Hi, we've got metro depots asking for a robot that photographs the undersides of trains while they stand over the pit. Their own maintenance teams will run it and mend it, so it has to come apart with hand tools. Think of a mobile manipulator: a driving base, a six-axis arm and a 3D camera head. We'd build 40 a year. I want parts and labour under €45,000 each, and no more than €15,000 in tooling for the whole design.

It has to fit a pit lift of 900 x 700 mm that takes 150 kg, and work in a 700 mm gangway where it can't turn round but must be able to move sideways. With the arm in its carrying pose it should be under 1,300 mm high. Ramps go up to 5%, and the floor can be 12 mm out of true at one wheel. It should do 1.2 m/s on a clear run and stop within 1 m on the flat, even if the power fails. People walk about in there, so the stopping functions need PL d. The arm must stand brake dust and splashes, IP54. It runs six hours at 48 V and 350 W on average, then recharges in two and a half hours without anybody plugging it in.

The arm carries 5 kg at its flange, camera head included, anywhere in its reach, and gets the camera at least 700 mm out from its shoulder. Pictures are compared from visit to visit, so I need 0.2 mm repeatability. The flange is ISO 9409-1-50-4-M6, because teams will want other tools on it. The arm must also bolt onto the depots' test stand: four M8 on a 132 mm circle, with two 8 mm dowels on the same circle.

---

**What a shift in the pit asks for**

Six hours at 350 W is 2,100 Wh. A 48 V, 50 Ah lithium iron phosphate pack holds 2,400 Wh and weighs 23 kg. A wireless receiver at 25 A refills it in about two hours.

I plan for a 120 kg robot, but size springs, brakes and stability for 134 kg, where a cautious sum of the pieces ends.

**Moving where it can't turn**

The body with its bumpers is 768 x 544 mm, and its corners sweep a 904 mm circle. Two driven wheels with castors would therefore jam in a 700 mm gangway whenever they had to turn. Roller wheels go sideways, but their small rollers meet grit and drain slots. So all four wheels are driven and steer 90 degrees each way. Turned across, they make the robot 591 mm wide.

A 5% ramp with 2% rolling resistance needs 134 x 9.81 x 0.07 = 92 N, or 1.8 N m at each 155 mm wheel. The direct-drive hub motors give 5 N m, without a gearbox to service. The kingpin passes through the tyre's middle, so steering on the spot takes about 0.8 x 520 N x 0.02 m = 8 N m. The steering actuator gives 24.

Four rigid wheels would leave one in the air on a twisted floor. Each axle block therefore slides on two 12 mm rods, 6 mm up and 4 mm down, against a pair of springs with 51 N/mm together. Evenly loaded, they follow 16 mm of twist.

**A long arm on a short base**

The arm stands at one end, 272 mm from the middle, so that it reaches past the body. The battery goes low at the other end, 235 mm behind the middle. With 5 kg at full stretch ahead, the centre of mass then stays an estimated 77 mm behind the front wheels. A battery in the middle would halve that: 23 x 235 / 137 = 39 mm lost.

The arm's foot bolts through the 15 mm aluminium deck into a steel plate on a 60 x 120 x 4 mm column, welded to the 8 mm chassis plate. At the shoulder's peak of 150 N m the column sees 150,000 / 23,800 = 6 MPa beside its cable hole, so the deck needn't carry any of it.

**Holding 5 kg at full stretch**

A mast with a tilting head would be cheaper, but it can't look behind an axle. The arm's links are 425 and 392 mm, which puts the first wrist axis 817 mm from the shoulder.

- Shoulder: 46 N m from the payload at 0.94 m and about 69 from the arm's own weight, 115 in all. Its reducer is rated for 67 and peaks at 150. The motor's 1.25 N m gives 125 through 100 to 1 before losses, so lifting there overloads it too.
- Elbow: about 46 N m, within 67.
- First wrist: 5 x 9.81 x 0.126 = 6.2 N m, plus the wrists' own weight. That is far under the peak of 28, but the rating of 7.8 leaves only 1.6 for the wrists, which must be summed before release; a heavier sum needs a larger reducer.

A larger shoulder reducer would hold the load all day, but it adds weight and a third joint size. As drawn, the arm manages only short spells at full stretch. The brief wants 5 kg anywhere in reach, so the shoulder must get a reducer and motor that give at least 115 N m continuously, after losses; their weight, price and casting pattern have to be worked out.

**Two joint sizes for six axes**

Three large joints and three small ones share one layout, which keeps the bought parts few and helps the price. A strain wave reducer has no backlash to spoil the repeatability. Its crossed roller bearing carries the link, and a ring motor sits behind it on a hollow shaft. The wires run through the middle. A tube brings the output's angle back to a 19-bit encoder, whose step is 0.01 mm at 0.94 m.

When power goes, a sprung pin drops between the arms of a star on the rotor shaft. The star slips at 1.5 N m, or 150 N m at the output, so on paper it holds the 115 N m and still softens a hard stop; each joint's slip is to be tested. The price is play: a large joint can sink up to 0.9 degrees before the pin catches.

**Housings for forty robots**

Seven T-shaped housings per robot make 280 a year in four shapes. Milling them from solid wastes most of the block, and die-casting tools would swallow the tooling budget. Sand casting in A356 needs only patterns and cores; the bores and faces are machined afterwards.

The links are aluminium tubes, 80 x 3 and 68 x 2.5 mm, bonded and pinned into turned collars in a jig that keeps their axes parallel. At 150 N m the upper tube's turned end sees 13 MPa.

**Joints that a depot can undo**

Screws reached from inside would mean stripping a joint to change its neighbour. Instead, hexagon screws stand in each socket's face. The next piece has keyholes, goes over the heads and twists 12 degrees. A thin spanner tightens the screws in a groove under a rubber band. Ten M4 at 3 N m clamp with about 37 kN, which on the smallest large coupling resists 0.15 x 37,500 x 0.0365 = 205 N m by friction.

**The head and its cable**

The head is a milled aluminium box, with camera and projector 90 mm apart on one bench; how far warmth shifts them must be worked out and tested. Its cable runs outside the arm, so a head can be changed without opening six joints. In return the cable limits the joints: the base to 150 degrees each way from the carrying pose, the elbow to 45 one way and 180 the other, the first and third wrist joints to 75, and the second to 15 one way and 75 the other.

**Stopping among people**

Each wheel has a spring-applied 5 N m brake. Four give 258 N and 1.9 m/s², so from 1.5 m/s the robot needs 0.58 m, plus 0.3 m for 0.2 s of response. The wheels would hide the flanks from scanners at the ends, so four safety scanners look out under the skirt, one on each side. The robot must drive only with the arm folded, because a wheel may lift when it is stretched out; the model's rule still allows 0.25 m/s then. Full speed is allowed only with wheels straight and 1.3 m clear; otherwise it is 0.25 m/s.

**Skins, dirt and wiring**

The shell is two thermoformed ABS halves, with walls leaning 1.1 degrees to leave the tool. Joint caps, button cups and hatch are printed in PA12, because moulds for so many shapes don't pay at this number. Each rotating gap is closed by a PTFE ring on soft rubber, each cap by foam. The camera head's lid must be bedded on a bead of neutral-curing silicone, not in the model yet, because bare metal edges would let splashes in to the lenses; whoever opens the lid lays a new bead. The screws that hold the head to the flange stand under this lid, so each change of head costs a new bead too, and about a day for it to cure. The teams want other tools too, so this stays open: the lid needs a reusable gasket. Inside the body, the long leads run through rings on a rack that passes beside the battery. A fuse in the forearm protects the thinner wrist wires.

**Putting it together**

The frame is welded and coated, then takes the wheel modules, electrics, rack and deck. The arm is built on the bench, joint by joint from the base outward, and twisted onto its foot as one unit; the head follows. The battery slides in from the rear, and the shell halves go on last. Each half comes off with four screws and one plug, the front one once the camera cable's loop is lifted aside.

**Check against the brief**

- Lift and gangway: met, about 790 mm long over the cable's loop, and at most 600 mm wide while the wheels steer.
- Height: met, 1,176 mm in the carrying pose.
- Mass: met by estimate, 120 to 134 kg; to be weighed.
- Sideways travel and 5% ramp: met.
- 12 mm floor error: met by estimate with the arm carried, where each wheel moves 12 / 4 = 3 mm of its 4 mm droop; the wheels' loads are to be weighed. Missed at full stretch, where a wheel may lift; the robot still stands on three, and the controller must keep it from driving until the arm is folded. Softer springs with more travel both up and down must mend that before release, though the body will then lean more.
- Speed: met at 1.5 m/s, under the conditions above.
- Stop: met by calculation, 0.88 m; to be tested.
- PL d: scanners, wheel switches, radio stop and safety controller are rated for it; the whole chain is to be assessed.
- IP54 on the arm and its camera head: to be tested. The body is only filter-ventilated.
- Six hours: met, 6.9 h on paper with a new pack, to be replaced at 88% of its capacity. Recharge: met on paper, about 2 h; how far the current tapers off at the end is to be tested.
- 5 kg: missed for continuous holding at full stretch, possible for short spells.
- Reach: met, 817 mm to the first wrist axis.
- Repeatability: to be tested. It counts from the arm's foot; the body leans up to about 1.5 degrees on its springs as the arm goes out. Stretched ahead, that moves the camera by (272 + 940) x tan 1.5° = 32 mm, which navigation over the floor can't correct to 0.2 mm. So the head measures fixed points on the train, and the arm corrects its place by them before each picture; how closely is to be tested.
- Flange and test stand: met, four M6 on 50 mm; four holes for M8 and two for 8 mm dowels on 132 mm.
- Hand tools: met for joints, wheels and electrics, which are screwed on; a worn tyre is bonded, so it's changed with its rim and the motor's magnet ring, which is bonded in there too.
- 40 a year, €45,000 and €15,000 tooling: not costed; quotes must settle them before release. Two joint sizes, sand castings and printed covers serve them; the stronger shoulder adds a third size.

The model that follows still has the weaker shoulder, the stiff springs and a head lid without a gasket, which hold up its release for building. The rule that it drives only with the arm folded and the correction by points on the train are software, to be written and proved on the first robot.

design.py (build123d, millimetres) builds the pieces and their assembly, and ends with product, the parts list, where each made piece names the folder of its shop programs. Its other words: bodies: what moves as one, the first standing still; joins: how the copies of a body hold; joints: a tree, each at 0 in the pose drawn; stops: copies that meet at the end of a range; couples: gears, screws, belts and cables; rolls: how it runs on the floor; springs: their two ends; cables: drawn only; order: each copy with the way it comes from, and how far; show: about six seconds of the product at work; along: threaded on before the wire is fixed; yearly: how many are made in a year; spec: the ratings, loads, sizes and flows of such a product; drives: what moves each axis; tools: tool points with their payload; tolerances: datums, sizes and fits that matter, by piece. Part 1 of 5:

FILE: design.py
"""Rail depot inspection mobile manipulator: a base on four steered hub wheels, a six-axis arm and a 3D camera head."""
import math
from collections import defaultdict, namedtuple
from functools import partial
from types import SimpleNamespace as Sizes

from build123d import *


# ---------------------------------------------------------------- arm
BASE_RISE, UPPER_ARM, FOREARM, SIDE_OFFSET, WRIST_STEP, FLANGE_STEP = 89.2, 425, 392.3, 109.2, 94.7, 82.3
POSE = (-35, 13, 14, 11, -9, 15)  # base to wrist 3, from the upper arm lying back and the forearm upright
ARM_X = 272

# A coupling is a spool on the face of a socket. Axial hexagon screws stand in that face; their heads pass the keyholes of the spool's flange, which is twisted
# until the alignment screw finds the notch in its spigot. A thin spanner tightens them in the spool's groove (M4 3 N m, M3 1.3 N m), and a rubber band covers it.
# Heights count from the link's nominal end: the socket's face lies below it, and the spool's top above
M4_SPOOL = dict(screws=10, screw=4, length=12, washer=(8, 0.8), head=(7, 2.8), keyhole=8.4, face=6, flange=4.5, groove=4, top=4, throat=12, align=14)
M3_SPOOL = dict(screws=8, screw=3, length=8, washer=(6, 0.6), head=(5.5, 2), keyhole=6.6, face=4.5, flange=3, groove=3.2, top=3, throat=8.5, align=12)
BIG_COUPLING = Sizes(neck=112, pcd=101, bore=92, hub=87, inside=81, **M4_SPOOL)
ELBOW_COUPLING = Sizes(neck=96, pcd=85, bore=76, hub=73, inside=68, **M4_SPOOL)
LINK_COUPLING = Sizes(neck=84, pcd=73, bore=64, hub=60, inside=53, **M4_SPOOL)
SMALL_COUPLING = Sizes(neck=68.6, pcd=60, bore=53, hub=48, inside=42, **M3_SPOOL)
SPIGOT_L, TWIST, ALIGN_DEEP, NOTCH_W, PIN = 5, 12, 3.5, 3.1, (3, 8)
BAND_T, JOINT_GAP, SEAL_T, BACKING_T, SEAL_LAND = 1.2, 2.1, 1.5, 0.8, 2.3
SINK_ROOM = 1.2  # a countersink runs on so far above its face
# On the diameter: a pilot, a bonded seat, a coupling, a bearing's standing ring, a wheel's bearing, a wire tube in its flange
FIT, BOND, SPIGOT_PLAY, SLIP, HUB_TIGHT, TUBE_TIGHT = 0.03, 0.06, 0.1, 0.01, 0.02, 0.04
BAND_FREE, BAND_GRIP = 0.97, 0.6  # a band's own bore as a share of its neck, and how far it is drawn into that

# The inside of a joint; heights count from its output face toward its cap
LARGE = Sizes(name="Large", size=25, rated=67, peak=150, gear_d=90, ring_d=70, ring_bore=29, out_z=6, ring_top=20, spline_d=63.5, teeth_z=35, gear_top=46, balls=22,
              gear_pcd=81, screw=4, screws=12, head_z=12, gear_screw=45, out_pcd=56, out_screw=(6, 20), out_screws=8, dowel=(6, 12), floor=-4, seat=50, thick_top=63,
              bearing=(25, 37, 7), bearing_name="6805", race=28.8, stator_d=70, stack=18, stack_z=58, coil=5, rim=2, gap_d=51, rotor_bore=40, torque=1.25, lead=2,
              shaft_bore=19, end_d=24, flat=1, nose=21, seal_t=4, tube_d=17, tube_bore=15, shank=18, liner=0.5, steady=(17, 23, 4), steady_name="6703",
              wall=91, star=(22, 16), disc_r=21, post_r=40, board_r=44, plug_r=31, lead_r=30, lead_hole=(27.5, 12), wire=2.6,
              plugs={"power": (2, 5.7, 6.4), "motor": (3, 3.5, 5.4)}, pin_holes={"power": 2.1, "motor": 1.7}, amps={"power": 25, "motor": 20},
              drop=((42, 95), (52, 78)), clip=(27.8, 22.9, 1.2), slip_d=30, slip_newtons=380, wave=Sizes(width=3, strip=0.35, turns=2, waves=4, free=3.7, fitted=2, newtons=185))
SMALL = Sizes(name="Small", size=14, rated=7.8, peak=28, gear_d=64, ring_d=42, ring_bore=19, out_z=5, ring_top=16, spline_d=35.5, teeth_z=25, gear_top=33, balls=16,
              gear_pcd=57, screw=3, screws=6, head_z=11, gear_screw=30, out_pcd=30, out_screw=(4, 16), out_screws=6, dowel=PIN, floor=-2.5, seat=36, thick_top=46,
              bearing=(15, 24, 5), bearing_name="6802", race=17.9, stator_d=50, stack=8, stack_z=43, coil=4, rim=1.6, gap_d=35, rotor_bore=26, torque=0.25, lead=1.4,
              shaft_bore=11, end_d=14, flat=0.4, nose=13, seal_t=3, tube_d=10, tube_bore=8, shank=10.5, liner=0.25, steady=(10, 15, 4), steady_name="6700",
              wall=63, star=(14, 10), disc_r=15, post_r=27.5, board_r=31.5, plug_r=24, lead_r=21, lead_hole=(19.3, 9), wire=1.8,
              plugs={"power": (2, 3, 4.6), "motor": (3, 2.5, 4.6)}, pin_holes={"power": 1.3, "motor": 1}, amps={"power": 10, "motor": 5},
              drop=((28, 73), (33.5, 64)), clip=(17, 13.4, 1), slip_d=19, slip_newtons=120, wave=Sizes(width=2, strip=0.3, turns=2, waves=3, free=2.9, fitted=1.5, newtons=78))
RATIO, AIR_GAP, LIP, LEAD_IN, PILOT_H, TUBE_FLAT = 100, 0.6, 2, 0.5, 4, 0.3
# Heights above the housing's rear wall
STAR_Z, STAR_T, BOARD_Z, BOARD_T, DISC_Z, DISC_T, MAGNET_Z, UPPER_POST, COVER_T, TUBE_TOP, CAP_TOP, CAP_POST = 3, 2, 10, 1.6, 15, 0.6, 19, 12, 3, 27.5, 39.5, 25
CLIP_Z, DISC_SCREW_Z, MAGNET_HUB_Z, MAGNET_SCREW_Z, HUB_WALL = 8, 13.3, 16, 17.6, 3
BOARD_TOP = BOARD_Z + BOARD_T
COVER_Z = BOARD_TOP + UPPER_POST
# Angles from the side mouth
POSTS, POWER_AT, MOTOR_AT, BUS_AT, BRAKE_AT, OPTICAL_AT, MAGNETIC_AT = (70, 180, 290), (27, 49), -27, 142, -112, 105, -150
BUS_PLUG, BUS_PAIR = (2, 2, 4.6), (-2.8, 2.8)  # poles, pitch and width, as for the other plugs; one for the way in and one for the way out
NOTCH, PLUG_H, BRAKE_L, BRAKE_THROW, BRAKE_EARS, BRAKE_LEADS = 9.6, 10, 13, 4, 15, ((-5.5, 8.5), (-3.3, 8.5))

# T-shaped housings: barrel, side mouth, and the sloping rim that the cap sits on
BASE = Sizes(name="Base", drive=LARGE, r=58, skin=4, height=63, mouth_r=57, mouth_x=69, mouth=BIG_COUPLING, out=BIG_COUPLING, rim=111.5, slope=11, crown=12, blend=6,
             ribs=(90, 150, 210, 270), rib_r=49.5)
ELBOW = Sizes(name="Elbow", drive=LARGE, r=49, skin=4, height=63, mouth_r=43, mouth_x=62, mouth=LINK_COUPLING, out=ELBOW_COUPLING, rim=110, slope=10, crown=8, blend=6, ribs=())
WRIST = Sizes(name="Wrist", drive=SMALL, r=36, skin=3.5, height=WRIST_STEP - 45, mouth_r=35, mouth_x=45, mouth=SMALL_COUPLING, out=SMALL_COUPLING, rim=81.5, slope=11, crown=7, blend=4, ribs=())
ROOT = Sizes(name="Forearm", r=49, skin=4.5, height=BASE.mouth_x + BASE.height + WRIST_STEP - SIDE_OFFSET - ELBOW.height, mouth_r=43, mouth_x=62, mouth=LINK_COUPLING,
             out=ELBOW_COUPLING, rim=87, slope=18, blend=0, lid=9, boss_r=40, boss_d=14, boss_z=45)
# The wrists' fuse stands on a ledge in the forearm housing: the ledge's edge and thickness, the holder's size, its screws' pitch, and its ways' pitch
FUSE_LEDGE, FUSE_BOX, FUSE_EARS, FUSE_WAYS = (-19, 6), (14, 28, 20), 38, 14
CAP_WALL, CAP_BEAD, CAP_RIB, CAST_STOCK = 2.5, 0.8, (9, 0.7), 2
GASKET_T, GASKET_GAP = 2, 1.3  # closed-cell foam, squeezed by 35%
FOOT_D, FOOT_T, FOOT_PCD, FOOT_H = 149, 6, 132, BASE_RISE - BASE.height
UPPER_TUBE, FORE_TUBE = (80, 3), (68, 2.5)
TUBE_TURNED, LINK_PINS = 0.8, (0, 150)  # each end is turned so much smaller, and two pins fit it one way only
# A collar: coupling, diameter and top of the rim, end of the cone, sleeve diameter, length, tube, depth of the bonded socket
SHOULDER_COLLAR = Sizes(name="Shoulder", joint=BIG_COUPLING, flange=114, thick=6, cone=24, sleeve=86, length=44, tube=UPPER_TUBE, socket=30)
ELBOW_COLLAR = Sizes(name="Elbow", joint=LINK_COUPLING, flange=88, thick=7, cone=10, sleeve=85, length=32, tube=UPPER_TUBE, socket=23)
FORE_COLLAR = Sizes(name="Forearm", joint=LINK_COUPLING, flange=87, thick=6, cone=12, sleeve=73, length=46, tube=FORE_TUBE, socket=34)
WRIST_COLLAR = Sizes(name="Wrist", joint=SMALL_COUPLING, flange=74, thick=5, cone=8, sleeve=72, length=24, tube=FORE_TUBE, socket=17)
TOOL_L, TOOL_D, TOOL_FLOOR, TOOL_SOCKET_Z = FLANGE_STEP - WRIST.height, 72, 20, 14
TOOL_SEAM = (20.5, 0.6, 0.4)  # height, width and depth
TOOL_BOARD_R, TOOL_LEDGE, TOOL_BOARD_SCREWS, TOOL_LEAD_X = 26, (19, 18.5), ((0, 22), (0, -22)), -22
TOOL_POWER, TOOL_BUS = (-2.4, 0), (2.4, -1)  # on the tool board, facing the last hollow shaft
TOOL_REGISTER, TOOL_STEP, TOOL_RECESS, TOOL_RECESS_DEEP, TOOL_PCD = 63, 6.5, 31.5, 6, 50  # ISO 9409-1-50-4-M6

# ---------------------------------------------------------------- camera head
HEAD_D, HEAD_W, HEAD_H, HEAD_WALL, HEAD_FLOOR, HEAD_LID, HEAD_EDGE, HEAD_CORNER, HEAD_PILOT = 104, 180, 65, 4, 9, 3, 2, 10.5, 2.5
WINDOW_W, WINDOW_H, WINDOW_R, WINDOW_Y, WINDOW_Z, HEAD_PLUG_Z = 48, 34, 3.5, 45, 37, 18
# The angled connectors stand in plain holes, where they are aimed and then clamped by a nut from behind
HEAD_CONNECTOR, DECK_CONNECTOR = Sizes(thread=12, deep=8, d=15, reach=24, rise=45), Sizes(thread=16, deep=25, d=22, reach=42, rise=0)
WINDOW_FRAME, WINDOW_SUNK, TRIGGER_AT, TRIGGER_L = 3.5, 0.8, (-60, 12.5), 10
BENCH, BENCH_T, OPTIC_BASE = (72, 156), 5, (44, 40)

# ---------------------------------------------------------------- base
HALF_L, HALF_W, CORNER, SKIRT_Z, SHELL_Z, DECK_Z, DECK_T = 372, 260, 35, 120, 212, 419, 15
DECK_TOP, DECK_L, DECK_W, DECK_EDGE = DECK_Z + DECK_T, 694, 516, 1.5
DECK_REBATE, SHELL_TAB = (5.5, 7), (14, 6)  # width and height; a tab on each side of the front shell runs in the rebate under the deck's edge
KNEE_Z, KNEE_R, SHOULDER_X, SHELL_T, SHELL_GAP = 356, 60, 345, 3, 0.8
SPLIT_X, SPLIT_GAP, TONGUE, TONGUE_Z = -148, 1, (36, 110, 2), 290  # the shell parts behind the side panels, and each half slides off its end
DRAFT = 1.1  # the shell's walls lean in so that it leaves its tool
SCOOP = ((341, 55, 385), (337, 170, 440), (380, 75, 346), (380, 235, 440))  # back wall low and high, mouth low and high: x, half width, z
PANEL_W, PANEL_Z, PANEL_T, BED_SLOPE = 326, 235, 2, 30
SKIRT_T, NOTCH_TOP, NOTCH_WIDE, NOTCH_NARROW, SEAM = 2, 177, 168, 134, 0.1
BUMPER_X, BUMPER_H, BUMPER_T = 302, 18, 12
BUMPER_Z = SHELL_Z - BUMPER_H
LIGHT_Y, LIGHT_W, LIGHT_Z = 198, 9, (297, 378)
BUTTON_Y, BUTTON_Z, CUP_D, CUP_DEEP, CUP_WALL = 133, 290, 56, 28, 2.5
REAR_BUTTON = (189, 255)  # under the right rear light, beside the battery
HATCH_W, HATCH_H, HATCH_Z, HATCH_GAP, PIVOT, KNOB_X, CATCH_X = 120, 79, 288, 1, (-49, -5), 40, 55
SCANNER_AT, SCANNER_BOX, SCANNER_DEEP, SCANNER_PLATE, SCANNER_D, SCANNER_H, SCANNER_PITCH = (-292, -100), 74, 40, 88, 58, 42, 78
SCANNER_STEP, SCANNER_HOOD = 70, 68
PUCK_AT, BLADE_AT, DECK_PLUG_AT, DECK_PLUG_TURN = (-306, 186), (-268, 219), (168, 20), 60
BLADE_STUD, BLADE_STUD_L, BLADE_PEG = 35, 22, 4  # the stud stands behind the antenna's middle, past the end of the top rail, and a peg as far ahead aims it
BLADE_HOLE = (BLADE_AT[0] - BLADE_STUD, BLADE_AT[1])
POST_X, SHELL_SCREWS = 222, (315, 375)
RIVET_D, RIVET_HEAD, SIDE_RIVET, CORNER_RIVET, CUP_RIVET = 3, 5.5, (248, 241), (30, 336), 32  # push rivets: along and up, round the corner and up, and so far under a button
POST, POST_WALL, POST_GAP, SHELL_BUSH = 30, 4, 4.5, (6.4, 12)
PLATE_Z, PLATE_T, PLATE_GAP, RAIL, RAIL_Y, DECK_SCREWS = 182, 8, 0.1, (560, 30, 10), 233, (-262, 0, 262)
PLATE_TOP = PLATE_Z + PLATE_T
COLUMN, COLUMN_WALL, COLUMN_HOLE_Z, PEDESTAL, WIRE_HOLE = (60, 120), 4, 235, (124, 150, 15), 24
SHELF, SHELF_X, SHELF_FOOT, SHELF_T, SHELF_R = (170, 174, 90), 15, 22, 2, 2
FAN_AT, FAN, FAN_H, FAN_PITCH, GUARD_T = (180, 0), 80, 25, 71.5, 2  # it blows in
VENTS, VENT_D, FILTER, FILTER_PITCH = (FAN_AT, (-175, 0)), 76, (102, 10), 90  # on the middle line, away from the tyres' spray
GLAND, GLAND_H, GLAND_LEADS, WHEEL_GLAND_Y = 20, 22, ((7, -2), (3, 3.8)), 98  # each lead's diameter and place
RUNNER_H, RUNNER_T, RUNNER_HOOK = 28, 8, 8  # the battery slides out at the rear, over the skirt's edge
# Four safety scanners look out under the skirt: the wheels shade the flanks from those at the ends, so each flank has its own
SAFETY_X, SAFETY_Y, SAFETY_BOX, SAFETY_SCAN, SAFETY_EARS, SAFETY_LEAD_Z, SAFETY_GLAND_Y = 290, 180, (80, 80, 64), (66, 24), (50, 92), 131, 76
TOW_EYE = (338, -115)
# The harness rack is a ladder of strips on cleats at the posts. Its rings carry the long leads past the battery; they are lettered, each with its place and heading
RACK_Z, RACK_T, RACK_W, RACK_Y, RACK_RUNGS, RACK_STUB, CLEAT, CLEAT_HOLE = 335, 5, 24, 185, (-72, 190), (312, 105), (16, 20, 8), 11
RING_X, RING_SKEW, RING_Y, RING, RING_BASE = (-235, -105, 10, 130, 235), (0, -30, 0, 0, 0), 70, (10, 32, 40), 7
RINGS = dict(zip("ABCDEFGHIJKLMNOP", [(x, side * RACK_Y, side * skew) for side in (1, -1) for x, skew in zip(RING_X, RING_SKEW)]
                 + [(x, side * y, 90) for x, y in [(x, RING_Y) for x in RACK_RUNGS] + [RACK_STUB] for side in (1, -1)]))
CLIP, CLIP_BASE, CLIP_Y, CLIP_LEVELS, FLOOR_CLIP_X, RISER_X = (6, 16, 11), (20, 2), (-165, -55, 55, 165), (226, 324), -200, -98  # on each shell's end wall, and under the battery

# ---------------------------------------------------------------- wheel modules
WHEEL_X, WHEEL_Y, WHEEL_D, TYRE_W, RIM_D, RIM_LIP, TREAD = 170, 218, 155, 56, 131, 137, 32
AXLE_Z, TOP_SPEED = WHEEL_D / 2, 1500
COVER_PCD, COVER_POCKETS, COVER_RIB, COVER_FACE, COVER_FLOOR, COVER_CROWN = 104, 12, 4, 22, 26, 32
HUB_BEARING, HUB_RACE, HUB_SEATS, HUB_LIP = (15, 32, 9), 20.4, (-26, 20), 27  # 6002
HUB_MOTOR, HUB_GAP_D, HUB_STACK, HUB_BORE = 90, 80, (-12, 14), 20
HUB_BRAKE, BRAKE_DISC_T, BRAKE_PCD, BRAKE_PITCH, AXLE_SPACER = 84, 6, 45, 26, 20
BRAKE_BOSS, BRAKE_HUB, BRAKE_ROTOR, BRAKE_PLATE = (60, 1.5), 54, (74, 2.5), 2
BLOCK, BLOCK_Y, AXLE_END_D, AXLE_THREAD, AXLE_END, AXLE_BORE = (80, 24, 40), 61, 15.02, 14, -93, 8.5
LEAD_SLOT, LEAD_SLOT_Z, STATOR_HUB = 8, (5, 18.5), 4  # the motor's leads leave the axle here
ROD_X, ROD_D, ROD_UPPER, ROD_FLANGE, BUSH_D, BUMP, DROOP = 28, 12, 16, (24, 3), 14, 6, 4
# A pair has 51 N/mm and carries its wheel's share of 280 N between the stops, with 76 N left at full droop and 583 N at full bump: all four wheels follow 16 of floor twist
SPRING = (24, 3.5, 7, 68)  # outside, wire, coils, free length
YOKE_Z, YOKE_T, YOKE_R, YOKE_EAR, ROD_SPIGOT = 163, 12, 30, 12.5, 6
STEER_D, STEER_H, STEER_PCD, STEER_OUT, STEER_OUT_PCD, STEER_PILOT = 70, 92, 60, 44, 32, 48
AHEAD_AT, AHEAD_D, AHEAD_L = (33, 40), 12, 45  # a switch in the plate finds a screw's head on the yoke, 2 below it, while the wheel runs within 5 degrees of straight

# Bought electrics: length, width and height; the middle of each copy and the height it stands on; columns, rows and pitches of its sockets
SHELF_TOP, RUNNER_TOP, BATTERY_X = PLATE_TOP + SHELF[2], PLATE_TOP + RUNNER_H, -235
Case = namedtuple("Case", "size places sockets level fins", defaults=(PLATE_TOP, 0))
CASES = {"Battery": Case((230, 320, 170), [(BATTERY_X, 0)], (2, 1, 14, 0), RUNNER_TOP),
         "Arm controller": Case((180, 140, 70), [(SHELF_X, 0)], (5, 1, 26, 0)),
         "Computer": Case((130, 104, 56), [(SHELF_X, -24)], (4, 2, 28, 88), SHELF_TOP, 14),
         "Network switch": Case((110, 44, 30), [(SHELF_X, 56)], (6, 1, 17, 0), SHELF_TOP),
         "Contactor": Case((46, 44, 58), [(-95, 215), (-15, 215)], (2, 2, 22, 22)),
         "Precharge relay": Case((50, 30, 30), [(75, 215)], (2, 1, 22, 0)),
         "Safety controller": Case((110, 56, 80), [(-32, 143)], (7, 4, 15, 13)),
         "Radio stop receiver": Case((44, 44, 70), [(230, -135)], (1, 1, 0, 0)),
         "Converter": Case((90, 60, 35), [(-22, -143)], (5, 2, 16, 44), fins=8),
         "Fuse block": Case((90, 50, 40), [(-298, 200)], (5, 2, 17, 24)),
         "Brake relay": Case((70, 44, 36), [(298, -190)], (4, 2, 15, 22)),
         "Shell plug": Case((44, 30, 24), [(298, 200), (-265, -190)], (3, 2, 13, 14)),
         "Charging receiver": Case((200, 30, 160), [(0, -222)], (1, 1, 0, 0)),
         "Wheel driver": Case((120, 56, 36), [(110, 145), (110, -145)], (4, 2, 28, 41), fins=12)}
SERVICE, EAR, EAR_T, SOCKET_D, SOCKET_DEEP = (84, 64, 34), 12, 3, 11, 3
BATTERY_PLUG, PANEL_SOCKETS, PANEL_PITCH = (-60, 134), 6, 13

# ---------------------------------------------------------------- shared features
UP = (Align.CENTER, Align.CENTER, Align.MIN)
PITCH = {2: 0.4, 3: 0.5, 4: 0.7, 5: 0.8, 6: 1, 8: 1.25, 10: 1.5, 12: 1.75, 14: 2, 16: 1.5, 20: 1.5}
CLEAR = {2: 2.4, 3: 3.4, 4: 4.5, 5: 5.5, 6: 6.6, 8: 9}
Drilled = namedtuple("Drilled", "at along d depth kind sink fine", defaults=("through", 0, 0))  # kind: through, blind, flat, ream, ream through, tap, tap through
RISE, FALL = (0, 0, 1), (0, 0, -1)


def polar(r, angle, z=0):
    return (r * math.cos(math.radians(angle)), r * math.sin(math.radians(angle)), z)


def spaced(count):
    return [(k + 0.5) * 360 / count for k in range(count)]


def corners(x, y):
    return [(x, y), (-x, y), (-x, -y), (x, -y)]


def tan(angle):
    return math.tan(math.radians(angle))


def broken(points):
    """A half section (r, z) in which a third number breaks that corner."""
    out = []
    for before, here, after in zip(points[-1:] + points[:-1], points, points[1:] + points[:1]):
        a, b, c = (Vector(p[0], p[1]) for p in (before, here, after))
        out += [b + (p - b).normalized() * here[2] for p in (a, c)] if len(here) > 2 else [b]
    return [(p.X, p.Y) for p in out]


def half_section(points):
    return Face(Wire.make_polygon([(r, 0, z) for r, z in broken(points)]))


def rod(d, low, high, plane=Plane.XY):
    return Solid.make_cylinder(d / 2, high - low, plane.offset(low))


def cut(*solids):
    add(list(solids), mode=Mode.SUBTRACT)


def pitch_of(hole):
    return hole.fine or PITCH.get(hole.d, 0)


def drill(holes):
    """Cuts a list of holes. A blind thread stands over two pitches of its core hole."""
    shafts, ends = [], []
    for hole in holes:
        plane = Plane(hole.at, z_dir=hole.along)
        shafts.append(rod(hole.d, 0, hole.depth, plane))
        if hole.kind == "tap":
            ends.append(rod(hole.d - pitch_of(hole), hole.depth, hole.depth + 2 * pitch_of(hole), plane))
        if hole.sink:
            ends.append(Solid.make_cone(hole.sink / 2 + SINK_ROOM, hole.d / 2, (hole.sink - hole.d) / 2 + SINK_ROOM, plane.offset(-SINK_ROOM)))
    cut(*shafts)
    if ends:
        cut(*ends)


def threads(holes):
    return [{"male": False, "d": h.d, "pitch": pitch_of(h), "from": list(h.at), "to": list(Vector(h.at) + Vector(h.along) * h.depth)} for h in holes if h.kind.startswith("tap")]


def male(d, start, end, pitch=None):
    return [{"male": True, "d": d, "pitch": pitch or PITCH[d], "from": [0, 0, start], "to": [0, 0, end]}]


def turned(profile, holes=()):
    with BuildPart() as piece:
        revolve(half_section(profile), Axis.Z)
        if holes:
            drill(holes)
    return piece.part


def ring(outside, inside, low, high):
    return turned([(inside / 2, low), (outside / 2, low), (outside / 2, high), (inside / 2, high)])


def flat_bore(d, flat, low, high, play):
    """The room for a shaft with one flat, which looks along +x."""
    return rod(d + play, low, high) - Solid.make_box(d, 2 * d, high - low, Plane((d / 2 - flat + play / 2, -d, low)))


def radial(r, angle, z):
    return Plane(polar(r, angle, z), z_dir=polar(1, angle)).location


def align_angle(joint):
    """Between two screws, beside the crest of the housing."""
    return 180 - 360 / joint.screws


def moved_hole(place, *how, **more):
    return Drilled(tuple(place.position), tuple(-Plane(place).z_dir), *how, **more)


def align_place(joint, r):
    """On the outside of a socket of that radius."""
    return radial(r, align_angle(joint), -joint.face - ALIGN_DEEP)


def socket_holes(joint, r, frame):
    reach = joint.length - joint.washer[1] - joint.flange + 2 * PITCH[joint.screw]
    return ([moved_hole(frame * Pos(polar(joint.pcd / 2, a, -joint.face)), joint.screw, reach, "tap") for a in spaced(joint.screws)]
            + [moved_hole(frame * align_place(joint, r), 3, r - joint.bore / 2 + 0.5, "tap through")])


def socket_bore(joint):
    r, floor = joint.bore / 2, -joint.face - SPIGOT_L - 0.5
    return Solid.revolve(half_section([(0, floor), (r, floor), (r, -joint.face - 0.4), (r + 0.4, -joint.face), (0, -joint.face)]), 360, Axis.Z)


def spigot(joint):
    """The half section of a spool up to its top, before the groove is cut."""
    r, end = (joint.bore - SPIGOT_PLAY) / 2, -joint.face - SPIGOT_L
    return [(joint.inside / 2, end, 0.3), (r, end, 0.5), (r, -joint.face), (joint.neck / 2, -joint.face), (joint.neck / 2, joint.top)]


def groove_span(joint):
    return joint.flange - joint.face, joint.flange - joint.face + joint.groove


def spool(joint, profile, holes):
    """A turned piece that ends in a coupling's spool."""
    with BuildPart() as piece:
        revolve(half_section(profile), Axis.Z)
        cut(rod(joint.neck + 1, *groove_span(joint)) - rod(joint.hub, *groove_span(joint)))
        with BuildSketch(Plane.XY.offset(-joint.face)):  # keyholes
            for a in spaced(joint.screws):
                SlotArc(Edge.make_circle(joint.pcd / 2, start_angle=a, end_angle=a + TWIST), CLEAR[joint.screw])
                with Locations(polar(joint.pcd / 2, a + TWIST)):
                    Circle(joint.keyhole / 2)
        extrude(amount=joint.flange, mode=Mode.SUBTRACT)
        with Locations(Rot(0, 0, align_angle(joint)) * Pos(joint.bore / 2, 0, -joint.face - 1)):  # notch for the alignment screw
            Box(joint.bore - joint.inside + 2, NOTCH_W, SPIGOT_L, align=(Align.CENTER, Align.CENTER, Align.MAX), mode=Mode.SUBTRACT)
        drill(holes)
    return piece.part


# ---------------------------------------------------------------- standard parts
CAP_HEADS = {2: (3.8, 1.5), 3: (5.5, 2.5), 4: (7, 3), 5: (8.5, 4), 6: (10, 5), 8: (13, 6)}


def make_screw(standard, d, length):
    """ISO 4762 cap, ISO 7380 button or ISO 10642 countersunk head."""
    head, key = CAP_HEADS[d]
    shank = [(0, -length), (d / 2, -length, 0.1 * d)]
    top, key, outline = {"ISO4762": (d, key, [(d / 2, 0), (head / 2, 0), (head / 2, d, 0.08 * d)]),
                         "ISO7380": (0.55 * d, 0.63 * d, [(d / 2, 0), (0.95 * d, 0), (0.95 * d, 0.1 * d), (0.72 * d, 0.38 * d), (0.42 * d, 0.55 * d)]),
                         "ISO10642": (0, 0.63 * d, [(d / 2, -0.62 * d), (1.12 * d, 0)])}[standard]
    with BuildPart() as screw:
        revolve(half_section(shank + outline + [(0, top)]), Axis.Z)
        with BuildSketch(Plane.XY.offset(top)):
            RegularPolygon(key / 2, 6, major_radius=False)
        extrude(amount=-0.42 * d, mode=Mode.SUBTRACT)
    return screw.part


def make_coupling_screw(joint):
    """ISO 10644: a hexagon screw with a small captive washer."""
    (washer, thick), (flats, high) = joint.washer, joint.head
    with BuildPart() as screw:
        revolve(half_section([(0, thick - joint.length), (joint.screw / 2, thick - joint.length, 0.1 * joint.screw), (joint.screw / 2, 0), (washer / 2, 0), (washer / 2, thick), (0, thick)]), Axis.Z)
        with BuildSketch(Plane.XY.offset(thick)):
            RegularPolygon(flats / 2, 6, major_radius=False)
        extrude(amount=high)
    return screw.part


def make_thin_nut(d, flats, high):
    with BuildPart() as nut:
        with BuildSketch():
            RegularPolygon(flats / 2, 6, major_radius=False)
            Circle(d / 2, mode=Mode.SUBTRACT)
        extrude(amount=high)
    return nut.part


def make_lock_nut():
    """ISO 7040 M14."""
    with BuildPart() as nut:
        with BuildSketch():
            RegularPolygon(10.5, 6, major_radius=False)
        extrude(amount=12.8)
        add(rod(19, 12.8, 17))
        cut(rod(14, 0, 17))
    return nut.part


def make_standoff(height):
    with BuildPart() as standoff:
        with BuildSketch():
            RegularPolygon(2.75, 6, major_radius=False)
        extrude(amount=height)
        add(rod(3, -6, 0))
        cut(rod(3, height - 6.5, height))
    return standoff.part


def make_inner_ring(bearing, race):
    return ring(race, bearing[0], 0, bearing[2])


def make_outer_ring(bearing, race):
    return turned([(race / 2 + 0.1, 0.4), (bearing[1] / 2 - 2, 0.4), (bearing[1] / 2 - 2, 0), (bearing[1] / 2, 0, 0.3), (bearing[1] / 2, bearing[2], 0.3),
                   (bearing[1] / 2 - 2, bearing[2]), (bearing[1] / 2 - 2, bearing[2] - 0.4), (race / 2 + 0.1, bearing[2] - 0.4)])


def make_pin(d, length):
    edge = 0.1 * min(d, length)
    return turned([(0, 0), (d / 2, 0, edge), (d / 2, length, edge), (0, length)])


def make_set_screw(d, length):
    return turned([(0, -length), (d / 2, -length, 0.1 * d), (d / 2, 0), (d / 4, 0), (d / 4, -0.7 * d), (0, -0.7 * d)])


def make_clinch_nut():
    return turned([(2, -0.9), (2.7, -0.9), (2.7, 0), (3.95, 0), (3.95, 2), (2, 2)])


def make_wave_washer(drive):
    """Its nested turns hold the rotor on the housing's lip against the wave generator's pull."""
    wave = drive.wave
    outside, thick = drive.bearing[1] / 2 - 0.2, wave.turns * wave.strip
    rise = wave.fitted + 0.2 - thick
    edges = [Edge.make_spline([polar(r, a, rise * (1 - math.cos(math.radians(wave.waves * a))) / 2) for a in range(0, 360, 15)], periodic=True) for r in (outside - wave.width, outside)]
    with BuildPart() as washer:
        add(Solid.extrude(Face.make_surface_from_curves(*edges), (0, 0, thick)))
    return washer.part


# ---------------------------------------------------------------- joint housings, caps and seals
def mouth_of(barrel):
    return Pos(barrel.mouth_x, 0, barrel.height) * Rot(0, 90, 0)


def mouth_face(barrel):
    return Plane(mouth_of(barrel)).offset(-barrel.mouth.face)


def output_face(barrel):
    """Where a joint's housing ends, over the seal on its output flange."""
    return barrel.out.top + JOINT_GAP


def rim_of(barrel, lift=0):
    return Pos(0, 0, barrel.rim) * Rot(0, -barrel.slope, 0) * Pos(0, 0, lift)


def rear_bearing_z(drive):
    return drive.wall - LIP - drive.bearing[2]


def front_bearing_z(drive):
    return drive.gear_top + 1 + drive.wave.fitted


SEATS = (0, 1, 3)  # the steps of the bore that are fits


def bore_steps(drive):
    """Diameter and upper end of the seats for reducer, stator, end winding, rear bearing and its lip."""
    return [(drive.gear_d, drive.seat), (drive.stator_d + BOND, drive.stack_z + drive.stack), (drive.stator_d - 2 * drive.rim + 1.2, rear_bearing_z(drive)),
            (drive.bearing[1] + SLIP, drive.wall - LIP), (drive.bearing[1] - 3.5, drive.wall)]


def tee_body(barrel, low, stock=0):
    """The outside of a housing, with a blend where the mouth leaves the barrel."""
    with BuildPart() as tee:
        add(rod(2 * barrel.r, low - 12, barrel.rim + barrel.r))
        add(rod(2 * barrel.mouth_r, -barrel.mouth_x, 12, Plane(mouth_of(barrel))))
        if barrel.blend:
            fillet([e for e in tee.edges() if e.geom_type not in (GeomType.CIRCLE, GeomType.LINE)], barrel.blend)
        for end in (Plane(rim_of(barrel)), mouth_face(barrel), Plane((0, 0, low), z_dir=FALL)):
            cut(rod(6 * barrel.r, stock, 3 * barrel.r, end))
    return tee.part


def cored_mouth(barrel, start, out):
    """From so far off the barrel's axis; it narrows behind the face, where the screws need metal."""
    joint, face = barrel.mouth, mouth_face(barrel)
    return rod(joint.pcd - 1, start - face.origin.X, -joint.throat, face) + rod(joint.bore - 2 * CAST_STOCK, -joint.throat, out, face)


def cored_rooms(barrel, out=1):
    """What the core leaves open as cast: the mouth, round the motor's barrel, and the pockets between the ribs."""
    drive = barrel.drive
    start = drive.post_r * math.cos(math.radians(POSTS[0])) + 8
    motor = half_section([(0, -20), (drive.gear_d / 2 + 3.5, -20), (drive.gear_d / 2 + 3.5, drive.thick_top), (drive.stator_d / 2 + 5, drive.thick_top),
                          (drive.stator_d / 2 + 5, drive.wall + CAST_STOCK), (0, drive.wall + CAST_STOCK)])
    rooms = [cored_mouth(barrel, start, out) - Solid.revolve(motor, 360, Axis((0, 0, 0), RISE)).rotate(Axis.Z, 180)]
    if barrel.ribs:
        pockets = rod(2 * (barrel.r - barrel.skin) - 3, drive.thick_top + 3, drive.wall + 6) - rod(drive.gear_d - 1, 0, 2 * drive.wall)
        rooms += pockets.cut(*[Rot(0, 0, a) * Solid.make_box(barrel.r, 10, 2 * drive.wall, Plane((0, -5, 0))) for a in barrel.ribs]).solids()
    return rooms


def brake_place(drive):
    return Rot(0, 0, BRAKE_AT) * Pos(drive.star[0] + 2.5 + BRAKE_L / 2, 0, drive.wall)


def brake_screws(drive):
    return [brake_place(drive) * Pos(0, side * BRAKE_EARS / 2) for side in (1, -1)]


def housing_holes(barrel):
    drive = barrel.drive
    return {"output": [Drilled(polar(drive.gear_pcd / 2, a, drive.seat), RISE, drive.screw, 2.1 * drive.screw, "tap") for a in spaced(drive.screws)],
            "cap": [Drilled(polar(drive.post_r, a, drive.wall), FALL, 3, 7, "tap") for a in POSTS]
            + [Drilled(polar(barrel.rib_r, a, drive.wall), FALL, 3, 7, "tap") for a in barrel.ribs]
            + [moved_hole(p, 2, 4.7, "tap") for p in brake_screws(drive)]
            + [Drilled((drive.lead_hole[0], 0, drive.wall), FALL, drive.lead_hole[1], LIP + drive.bearing[2])],  # passes the motor's plug
            "mouth": socket_holes(barrel.mouth, barrel.mouth_r, mouth_of(barrel))}


def make_housing(barrel):
    drive, bore, low = barrel.drive, [(0, output_face(barrel))], output_face(barrel)
    for k, (d, high) in enumerate(bore_steps(drive)):
        bore += ([(d / 2 + LEAD_IN, low), (d / 2, low + LEAD_IN)] if k in SEATS else [(d / 2, low)]) + [(d / 2, high)]
        low = high
    with BuildPart() as housing:
        add(tee_body(barrel, output_face(barrel)))
        for room in cored_rooms(barrel):
            cut(room)
        cut(rod(2 * (barrel.r - barrel.skin), drive.wall, 2 * drive.wall))  # room for brake, encoders and board
        revolve(half_section(bore + [(0, low)]), Axis.Z, mode=Mode.SUBTRACT)
        cut(mouth_of(barrel) * socket_bore(barrel.mouth))
        drill(sum(housing_holes(barrel).values(), []))
    return housing.part


def make_base_housing():
    return make_housing(BASE)


def make_elbow_housing():
    return make_housing(ELBOW)


def make_wrist_housing():
    return make_housing(WRIST)


ROOT_FACE, LID_BOSS = Rot(180, 0, 0), 6.6
FUSE_PLACE, FUSE_SCREWS = Pos(FUSE_LEDGE[0] - FUSE_BOX[0] / 2, 0, ROOT.boss_z + FUSE_LEDGE[1]), [(0, FUSE_EARS / 2), (0, -FUSE_EARS / 2)]


def lid_screws():
    return [Pos(polar(ROOT.boss_r, a, ROOT.rim + polar(ROOT.boss_r, a)[0] * tan(ROOT.slope))) * Rot(0, -ROOT.slope, 0) for a in POSTS]


def root_rooms(out=1):
    joint, (edge, thick) = ROOT.out, FUSE_LEDGE
    bosses = [Pos(polar(ROOT.boss_r + 2, a)) * rod(ROOT.boss_d + 2, ROOT.boss_z, 3 * ROOT.rim) for a in POSTS]
    ledge = Solid.make_box(ROOT.r, 2 * ROOT.r, thick, Plane((edge - ROOT.r, -ROOT.r, ROOT.boss_z)))
    barrel = rod(joint.bore - 2 * CAST_STOCK, joint.face - out, joint.face + joint.throat) + rod(joint.pcd - 1, joint.face + joint.throat, ROOT.rim + 16 + out)
    return [barrel.cut(*bosses, ledge), cored_mouth(ROOT, 22, out)]


def root_holes():
    return {"socket": socket_holes(ROOT.out, ROOT.r, ROOT_FACE), "mouth": socket_holes(ROOT.mouth, ROOT.mouth_r, mouth_of(ROOT)), "lid": [moved_hole(p, 3, 7, "tap") for p in lid_screws()],
            "ledge": [moved_hole(FUSE_PLACE * Pos(p), 3, FUSE_LEDGE[1], "tap through") for p in FUSE_SCREWS]}


def make_forearm_housing():
    with BuildPart() as housing:
        add(tee_body(ROOT, ROOT.out.face))
        for room in root_rooms():
            cut(room)
        cut(mouth_of(ROOT) * socket_bore(ROOT.mouth), ROOT_FACE * socket_bore(ROOT.out))
        drill(sum(root_holes().values(), []))
    return housing.part


def fuse_terminal(side, level):
    """The floor of a socket in the holder's face: level 1 takes the thick wires, level 0 the thin ones."""
    return FUSE_BOX[0] / 2 - 2, side * FUSE_WAYS / 2, 7 + 8 * level


def make_fuse_holder():
    with BuildPart() as holder:
        Box(*FUSE_BOX, align=UP)
        with BuildSketch():
            SlotCenterToCenter(FUSE_EARS, 8, rotation=90)
        extrude(amount=2.5)
        with Locations(*FUSE_SCREWS):
            Hole(CLEAR[3] / 2)
        with Locations((0, -FUSE_WAYS / 2, FUSE_BOX[2])):
            Box(11, 4, 6, align=UP)  # the blade fuse, which is pulled from under the cap
        cut(*[rod(5, 0, 2, Plane(fuse_terminal(side, level), z_dir=(1, 0, 0))) for side in (1, -1) for level in (0, 1)])
    return holder.part


def sloping_ring(r, z, slope):
    """A circle as seen along z, laid on a slope."""
    return Wire([Edge.make_ellipse(r / math.cos(math.radians(slope)), r, Plane(Pos(0, 0, z) * Rot(0, -slope, 0)))])


def cap_dome(barrel, inset):
    """From the sloping rim over a round shoulder to the flat top; with an inset, the room inside."""
    low, high = barrel.rim + GASKET_GAP / math.cos(math.radians(barrel.slope)) - inset, barrel.drive.wall + CAP_TOP - inset
    rows = ((0, 0), (0.3, 0.04), (0.58, 0.15), (0.8, 0.38), (0.94, 0.69), (1, 1))
    slope = lambda up: math.degrees(math.atan(tan(barrel.slope) * (1 - up)))
    return Solid.make_loft([sloping_ring(barrel.r - inset * (1 - 0.5 * up) - barrel.crown * inward, low + (high - low) * up, slope(up)) for up, inward in rows])


def cap_screws(barrel):
    """Where the cap's bosses stand on their standoffs."""
    drive = barrel.drive
    return [polar(barrel.rib_r, a, drive.wall + CAP_POST) for a in barrel.ribs] or [polar(drive.post_r, a, drive.wall + COVER_Z + COVER_T) for a in POSTS]


def make_cap(barrel):
    rim, top = Plane(rim_of(barrel, GASKET_GAP)), barrel.drive.wall + CAP_TOP
    with BuildPart() as cap:
        add(cap_dome(barrel, 0))
        add(rod(2 * (barrel.r + CAP_BEAD), 0, 2 * top) & rod(3 * barrel.r, 0, 2.5, rim))  # bead round the rim
        if barrel is WRIST:  # a flat rib below each screw
            swell = cap_dome(barrel, -CAP_RIB[1])
            add([swell & Rot(0, 0, a) * Solid.make_box(2 * barrel.r, CAP_RIB[0], top - 8, Plane((barrel.r / 2, -CAP_RIB[0] / 2, 0))) for a in POSTS])
        cut(cap_dome(barrel, CAP_WALL).cut(*[Pos(x, y) * rod(8.4, 0, 2 * top) for x, y, z in cap_screws(barrel)]))
        for x, y, z in cap_screws(barrel):
            add((Pos(x, y) * rod(8.4, z, top)) - rod(3 * barrel.r, 0.5, top, rim))
            cut(Pos(x, y) * rod(9, 0, z), Pos(x, y) * rod(CLEAR[3], z, top), Pos(x, y) * rod(6.2, z + 2.5, top + 1))
    return cap.part


def make_base_cap():
    return make_cap(BASE)


def make_elbow_cap():
    return make_cap(ELBOW)


def make_wrist_cap():
    return make_cap(WRIST)


def rim_oval(barrel, r):
    return Face(Wire([Edge.make_ellipse(r / math.cos(math.radians(barrel.slope)), r)]))


def lid_holes():
    return [tuple((rim_of(ROOT).inverse() * p).position)[:2] for p in lid_screws()]


def make_forearm_cap():
    with BuildPart() as cap:
        extrude(rim_oval(ROOT, ROOT.r + CAP_BEAD), amount=ROOT.lid)
        fillet(cap.edges().group_by(Axis.Z)[-1], 5)
        extrude(rim_oval(ROOT, ROOT.boss_r - 6), amount=ROOT.lid - CAP_WALL, mode=Mode.SUBTRACT)
        add([Pos(x, y) * rod(LID_BOSS, -GASKET_GAP, 0) for x, y in lid_holes()])  # they stop the screws from crushing the gasket
        with Locations(*[(x, y, ROOT.lid) for x, y in lid_holes()]):
            CounterBoreHole(CLEAR[3] / 2, 3.1, ROOT.lid - 3)
    return cap.part


def make_gasket(barrel):
    with BuildPart() as gasket:
        extrude(rim_oval(barrel, barrel.r), amount=GASKET_T)
        extrude(rim_oval(barrel, barrel.r - barrel.skin), amount=GASKET_T, mode=Mode.SUBTRACT)
    return gasket.part


def make_base_gasket():
    return make_gasket(BASE)


def make_elbow_gasket():
    return make_gasket(ELBOW)


def make_wrist_gasket():
    return make_gasket(WRIST)


def make_forearm_gasket():
    with BuildPart() as gasket:
        extrude(rim_oval(ROOT, ROOT.r), amount=GASKET_T)
        extrude(rim_oval(ROOT, ROOT.boss_r - 6), amount=GASKET_T, mode=Mode.SUBTRACT)
        with Locations(*lid_holes()):
            Hole(LID_BOSS / 2 + 0.2)
    return gasket.part


def seal_bore(joint):
    return joint.neck - 2 * SEAL_LAND


def make_base_seal():
    return ring(2 * BASE.r, seal_bore(BASE.out), 0, SEAL_T)


def make_elbow_seal():
    return ring(2 * ELBOW.r, seal_bore(ELBOW.out), 0, SEAL_T)


def make_wrist_seal():
    return ring(2 * WRIST.r, seal_bore(WRIST.out), 0, SEAL_T)


def make_seal_backing(joint):
    """Squeezed by a quarter, it presses the PTFE ring onto the housing that turns"""
    return ring(joint.neck, seal_bore(joint), 0, BACKING_T)


def make_band(joint):
    """Drawn as it sits, stretched over the spool."""
    return ring(joint.neck + 2 * BAND_T, joint.neck - 2 * BAND_GRIP, 0.1 - joint.face, joint.top - 0.1)


# ---------------------------------------------------------------- inside a joint
def flange_profile(barrel):
    drive, joint, shoulder, step = barrel.drive, barrel.out, output_face(barrel) - 0.7, seal_bore(barrel.out) / 2 - 0.2
    hub, pilot, bore = drive.ring_d / 2 - 1, (drive.ring_bore - FIT) / 2, (drive.tube_d - TUBE_TIGHT) / 2
    return spigot(joint) + [(step, joint.top), (step, shoulder), (hub, shoulder), (hub, drive.out_z), (pilot, drive.out_z),
                            (pilot, drive.out_z + PILOT_H, 0.4), (bore, drive.out_z + PILOT_H, 0.4), (bore, drive.floor, 0.5), (joint.inside / 2, drive.floor)]


def flange_holes(barrel):
    drive, thick = barrel.drive, barrel.drive.out_z - barrel.drive.floor
    return ([Drilled(polar(drive.out_pcd / 2, a, drive.out_z), FALL, CLEAR[drive.out_screw[0]], thick) for a in spaced(drive.out_screws)]
            + [Drilled((drive.out_pcd / 2, 0, drive.out_z), FALL, drive.dowel[0], thick, "ream through")])


def make_base_output_flange():
    return spool(BASE.out, flange_profile(BASE), flange_holes(BASE))


def make_elbow_output_flange():
    return spool(ELBOW.out, flange_profile(ELBOW), flange_holes(ELBOW))


def make_wrist_output_flange():
    return spool(WRIST.out, flange_profile(WRIST), flange_holes(WRIST))


def gear_holes(drive, low, high):
    return [Drilled(polar(drive.gear_pcd / 2, a, low), RISE, CLEAR[drive.screw], high - low) for a in spaced(drive.screws)]


def output_threads(drive):
    d, length = drive.out_screw
    return ([Drilled(polar(drive.out_pcd / 2, a, drive.out_z), RISE, d, drive.floor + length - drive.out_z + PITCH[d], "tap") for a in spaced(drive.out_screws)]
            + [Drilled((drive.out_pcd / 2, 0, drive.out_z), RISE, drive.dowel[0] + FIT, drive.dowel[1] / 2 + 1, "ream")])


def make_output_bearing_outer(drive):
    with BuildPart() as outer:
        revolve(half_section([(drive.ring_d / 2 + 0.2, drive.out_z + 1), (drive.gear_d / 2 - 0.01, drive.out_z + 1, 0.4), (drive.gear_d / 2 - 0.01, drive.ring_top + 1),
                              (drive.ring_d / 2 + 0.2, drive.ring_top + 1)]), Axis.Z)
        drill(gear_holes(drive, drive.out_z, drive.gear_top))
        cut(*[Pos(polar(drive.gear_pcd / 2, a)) * rod(CAP_HEADS[drive.screw][0] + 0.5, drive.out_z, drive.head_z) for a in spaced(drive.screws)])
    return outer.part


def make_output_bearing_inner(drive):
    return turned([(drive.ring_bore / 2, drive.out_z, 0.4), (drive.ring_d / 2, drive.out_z, 0.4), (drive.ring_d / 2, drive.ring_top), (drive.ring_bore / 2, drive.ring_top)], output_threads(drive))


def make_flexspline(drive):
    r, low, bore = drive.spline_d / 2, drive.ring_top, drive.nose / 2 + 1
    return turned([(bore, low), (r - 0.3, low), (r - 0.3, drive.teeth_z), (r, drive.teeth_z), (r, drive.gear_top - 1), (r - 0.9, drive.gear_top - 1), (r - 0.9, low + 0.8),
                   (bore + 4, low + 0.8), (bore + 4, low + 3), (bore, low + 3)])


def make_shaft_seal(drive):
    """Its lip runs on the rotor shaft's nose and keeps the reducer's grease out of the hollow shaft."""
    lip, out, high = drive.nose / 2, drive.ring_bore / 2, drive.ring_top
    return turned([(lip + 0.5, high - drive.seal_t), (out, high - drive.seal_t, 0.3), (out, high), (out - 1, high), (out - 1, high - 1.5), (lip + 1, high - 1.5), (lip + 1, high - 0.4),
                   (lip, high - 0.4), (lip, high - 1.4), (lip + 0.5, high - 2)])


def make_circular_spline(drive):
    r, low, out = drive.spline_d / 2, drive.ring_top + 1, drive.gear_d / 2 - 0.01
    return turned([(r + 3, low), (out, low), (out, drive.gear_top, 0.5), (r + 0.1, drive.gear_top), (r + 0.1, drive.teeth_z), (r + 3, drive.teeth_z)], gear_holes(drive, low, drive.gear_top))


def make_wave_generator(drive):
    """The cam in its thin ball bearing."""
    r, low, high, ball = drive.spline_d / 2 - 1, drive.teeth_z + 1, drive.gear_top - 1, drive.spline_d / 12
    track = r - 1 - ball / 2
    with BuildPart() as cam:
        add(rod(2 * r, low, high))
        cut(rod(2 * track + ball, high - 1.5, high) - rod(2 * track - ball, high - 1.5, high))
        add([Pos(polar(track, a)) * rod(0.85 * ball, high - 1.5, high - 0.4) for a in spaced(drive.balls)])
        cut(flat_bore(drive.end_d, drive.flat, low, high, 0))
    return cam.part


def shield_profile(drive):
    seat, low, out = drive.bearing[1] / 2, drive.gear_top, (drive.gear_d - FIT) / 2
    top = drive.stack_z - 2.8  # clear of the rotor
    return [(seat - 1.75, low), (out, low, 0.3), (out, drive.seat, 0.5), (seat + 2.5, drive.seat), (seat + 2.5, top), (seat, top, 0.3), (seat, low + 1), (seat - 1.75, low + 1)]


def make_large_bearing_shield():
    return turned(shield_profile(LARGE), gear_holes(LARGE, LARGE.gear_top, LARGE.seat))


def make_small_bearing_shield():
    return turned(shield_profile(SMALL), gear_holes(SMALL, SMALL.gear_top, SMALL.seat))


def shaft_flats(drive):
    return [(drive.teeth_z + 1, drive.gear_top - 1), (drive.wall + BOARD_Z, drive.wall + DISC_Z + DISC_T)]


def nose_z(drive):
    return drive.ring_top - drive.seal_t - 1


def seat_end(drive):
    return drive.wall + STAR_Z - 0.5


def clip_groove(drive):
    return drive.wall + CLIP_Z, drive.wall + CLIP_Z + drive.clip[2] + 0.1


def shaft_profile(drive):
    ((low, cam), (_, top)), star = shaft_flats(drive), seat_end(drive)
    end, seat, step, rotor, bore = (drive.end_d - FIT) / 2, drive.bearing[0] / 2 + 0.005, drive.race / 2 - 0.2, (drive.rotor_bore - BOND) / 2, drive.shaft_bore / 2
    front, rear, stop = front_bearing_z(drive) + drive.bearing[2], rear_bearing_z(drive), drive.stack_z + drive.stack + 2
    return [(bore, nose_z(drive)), (drive.nose / 2, nose_z(drive), 0.4), (drive.nose / 2, low), (end, low + 0.5), (end, cam), (seat, cam, 0.3), (seat, front), (step, front), (step, front + 0.5), (rotor, front + 0.5, 0.4), (rotor, stop), (rotor + 2, stop),
            (rotor + 2, stop + 1.5), (step, stop + 1.5), (step, rear), (seat, rear), (seat, star, 0.2), (end, star), (end, top, 0.4), (bore, top)]


def make_rotor_shaft(drive):
    with BuildPart() as shaft:
        revolve(half_section(shaft_profile(drive)), Axis.Z)
        cut(rod(drive.end_d + 1, *clip_groove(drive)) - rod(drive.clip[1], *clip_groove(drive)))
        cut(*[Solid.make_box(5, drive.end_d, high - low, Plane(((drive.end_d - FIT) / 2 - drive.flat, -drive.end_d / 2, low))) for low, high in shaft_flats(drive)])
    return shaft.part


def make_large_rotor_shaft():
    return make_rotor_shaft(LARGE)


def make_small_rotor_shaft():
    return make_rotor_shaft(SMALL)

def make_stator(drive):
    return ring(drive.stator_d, drive.gap_d, 0, drive.stack)


def make_windings(outside, inside, stack, coil):
    """Eighteen coils, which stand out of both ends of the stack."""
    with BuildPart() as windings:
        for low, gap in ((-coil, -coil), (stack, stack + 0.25 * coil)):
            add(rod(outside, low, low + coil) - rod(inside, low, low + coil))
            with Locations((0, 0, gap)):
                with PolarLocations((outside + inside) / 4, 18, start_angle=10):
                    Box((outside - inside) / 2 + 2, 0.9, 0.75 * coil, align=UP, mode=Mode.SUBTRACT)
    return windings.part


def make_joint_windings(drive):
    return make_windings(drive.stator_d - 2 * drive.rim, drive.gap_d + 2.6, drive.stack, drive.coil)


def make_rotor(drive):
    r = drive.gap_d / 2 - AIR_GAP
    with BuildPart() as rotor:
        add(rod(2 * r, -2, drive.stack + 2) - rod(drive.rotor_bore, -2, drive.stack + 2))
        with PolarLocations(r, 20):
            Box(3, 0.5, 3 * drive.stack + 4, mode=Mode.SUBTRACT)  # between the magnets
    return rotor.part


def spacer_profile(outside, inside, length):
    return [(inside / 2, 0, 0.3), (outside / 2, 0, 0.2), (outside / 2, length, 0.2), (inside / 2, length, 0.3)]


def friction_profile(drive):
    return spacer_profile(drive.race - 0.2, drive.bearing[0] + 0.1, LIP + STAR_Z)


def make_large_friction_ring():
    return turned(friction_profile(LARGE))


def make_small_friction_ring():
    return turned(friction_profile(SMALL))


def make_slip_spring(drive):
    """Drawn at its working height."""
    return ring(drive.slip_d, drive.end_d + 0.4, STAR_Z + STAR_T, CLIP_Z + 0.1)


def make_retaining_ring(drive):
    return ring(*drive.clip[:2], CLIP_Z + 0.1, CLIP_Z + 0.1 + drive.clip[2])


def make_brake_star(drive):
    """Pressed on the friction ring, it slips at 1.5 N m (large) or 0.3 N m (small): that holds the payload, and doesn't tip the base in a stop from speed."""
    tip, root = drive.star
    with BuildPart() as star:
        with BuildSketch():
            Circle(root)
            with PolarLocations(0, 4, start_angle=45):
                RectangleRounded(tip + 2, 5, 1.5, align=(Align.MIN, Align.CENTER))
            Circle(tip, mode=Mode.INTERSECT)
        extrude(amount=STAR_T)
        cut(rod(drive.end_d + 0.2, 0, STAR_T))
    return star.part


def make_large_brake_star():
    return make_brake_star(LARGE)


def make_small_brake_star():
    return make_brake_star(SMALL)


BRAKE_AXIS = Plane((0, 0, STAR_Z + STAR_T / 2), z_dir=(1, 0, 0))


def make_brake_solenoid():
    with BuildPart() as solenoid:
        Box(BRAKE_L, 10, 8, align=UP)
        with BuildSketch():
            SlotCenterToCenter(BRAKE_EARS, 5, rotation=90)
        extrude(amount=2)
        with Locations((0, BRAKE_EARS / 2), (0, -BRAKE_EARS / 2)):
            Hole(CLEAR[2] / 2)
        cut(rod(3.1, -BRAKE_L / 2, BRAKE_L / 2 - 1, BRAKE_AXIS))
    return solenoid.part


def make_brake_pin():
    """Drawn pulled back; its spring throws it between the star's arms when the coil is off."""
    with BuildPart() as pin:
        add(rod(3, -BRAKE_L / 2 - 2, BRAKE_L / 2 - 1, BRAKE_AXIS))
    return pin.part


def disc_thread(drive):
    return [Drilled((drive.end_d / 2 + 2, 0, DISC_SCREW_Z), (-1, 0, 0), 3, 2 + drive.flat, "tap through")]


def make_encoder_disc(drive):
    with BuildPart() as disc:
        add(rod(drive.end_d + 4, BOARD_Z, DISC_Z))
        add(rod(2 * drive.disc_r, DISC_Z, DISC_Z + DISC_T))
        cut(flat_bore(drive.end_d, drive.flat, 0, MAGNET_Z, 0))
        drill(disc_thread(drive))
    return disc.part


def make_optical_reader():
    """Its fork straddles the disc; x counts from the disc's rim."""
    with BuildPart() as reader:
        Box(9, 12, 6.8, align=(Align.MIN, Align.CENTER, Align.MIN))
        cut(*[Pos(5.5, y) * rod(2.2, 4, 7) for y in (-4, 4)])
        with Locations((0, 0, 0.6)):
            Box(3, 7, 6.2, align=(Align.MAX, Align.CENTER, Align.MIN))
        with Locations((0.6, 0, DISC_Z - BOARD_TOP - 0.4)):
            Box(4, 12, DISC_T + 0.8, align=(Align.MAX, Align.CENTER, Align.MIN), mode=Mode.SUBTRACT)
    return reader.part


def make_magnetic_reader():
    with BuildPart() as reader:
        with Locations((0.5, 0, 0)):
            Box(2.5, 9, 11, align=(Align.MIN, Align.CENTER, Align.MIN))
            Box(5, 9, 2.5, align=(Align.MIN, Align.CENTER, Align.MIN))
    return reader.part


def magnet_thread(drive):
    return [Drilled((drive.tube_d / 2 + HUB_WALL, 0, MAGNET_SCREW_Z), (-1, 0, 0), 2, HUB_WALL + 0.2, "tap through")]


def make_magnet_ring(drive):
    bore, hub = drive.tube_d / 2, drive.tube_d / 2 + HUB_WALL
    return turned([(bore, MAGNET_HUB_Z), (hub, MAGNET_HUB_Z), (hub, MAGNET_Z), (drive.disc_r, MAGNET_Z), (drive.disc_r, MAGNET_Z + 3), (bore, MAGNET_Z + 3)], magnet_thread(drive))


def wire_tube_span(drive):
    return drive.floor + 0.5, drive.wall + TUBE_TOP


def tube_profile(drive):
    """Pressed into the output flange up to its collar; the far end carries the encoder ring on a shoulder and runs in the cover plate's bearing."""
    (low, high), collar, shoulder = wire_tube_span(drive), drive.out_z + PILOT_H, drive.wall + MAGNET_HUB_Z
    bore, seat, end, shank = drive.tube_bore / 2, drive.tube_d / 2, (drive.tube_d - 2 * SLIP) / 2, drive.shank / 2
    return [(bore, low), (seat, low, 0.4), (seat, collar), (seat + 2.5, collar), (seat + 2.5, collar + 1.5), (shank, collar + 1.5), (shank, shoulder), (end, shoulder), (end, high, 0.4), (bore, high)]


def tube_flat(drive):
    """Its distance from the axis, and its ends."""
    return drive.tube_d / 2 - TUBE_FLAT, (drive.wall + MAGNET_HUB_Z, drive.wall + MAGNET_Z + 3)


def make_wire_tube(drive):
    height, (low, high) = tube_flat(drive)
    with BuildPart() as tube:
        revolve(half_section(tube_profile(drive)), Axis.Z)
        cut(Solid.make_box(2, drive.tube_d, high - low, Plane((height, -drive.tube_d / 2, low))))  # for the ring's set screw
    return tube.part


def make_large_wire_tube():
    return make_wire_tube(LARGE)
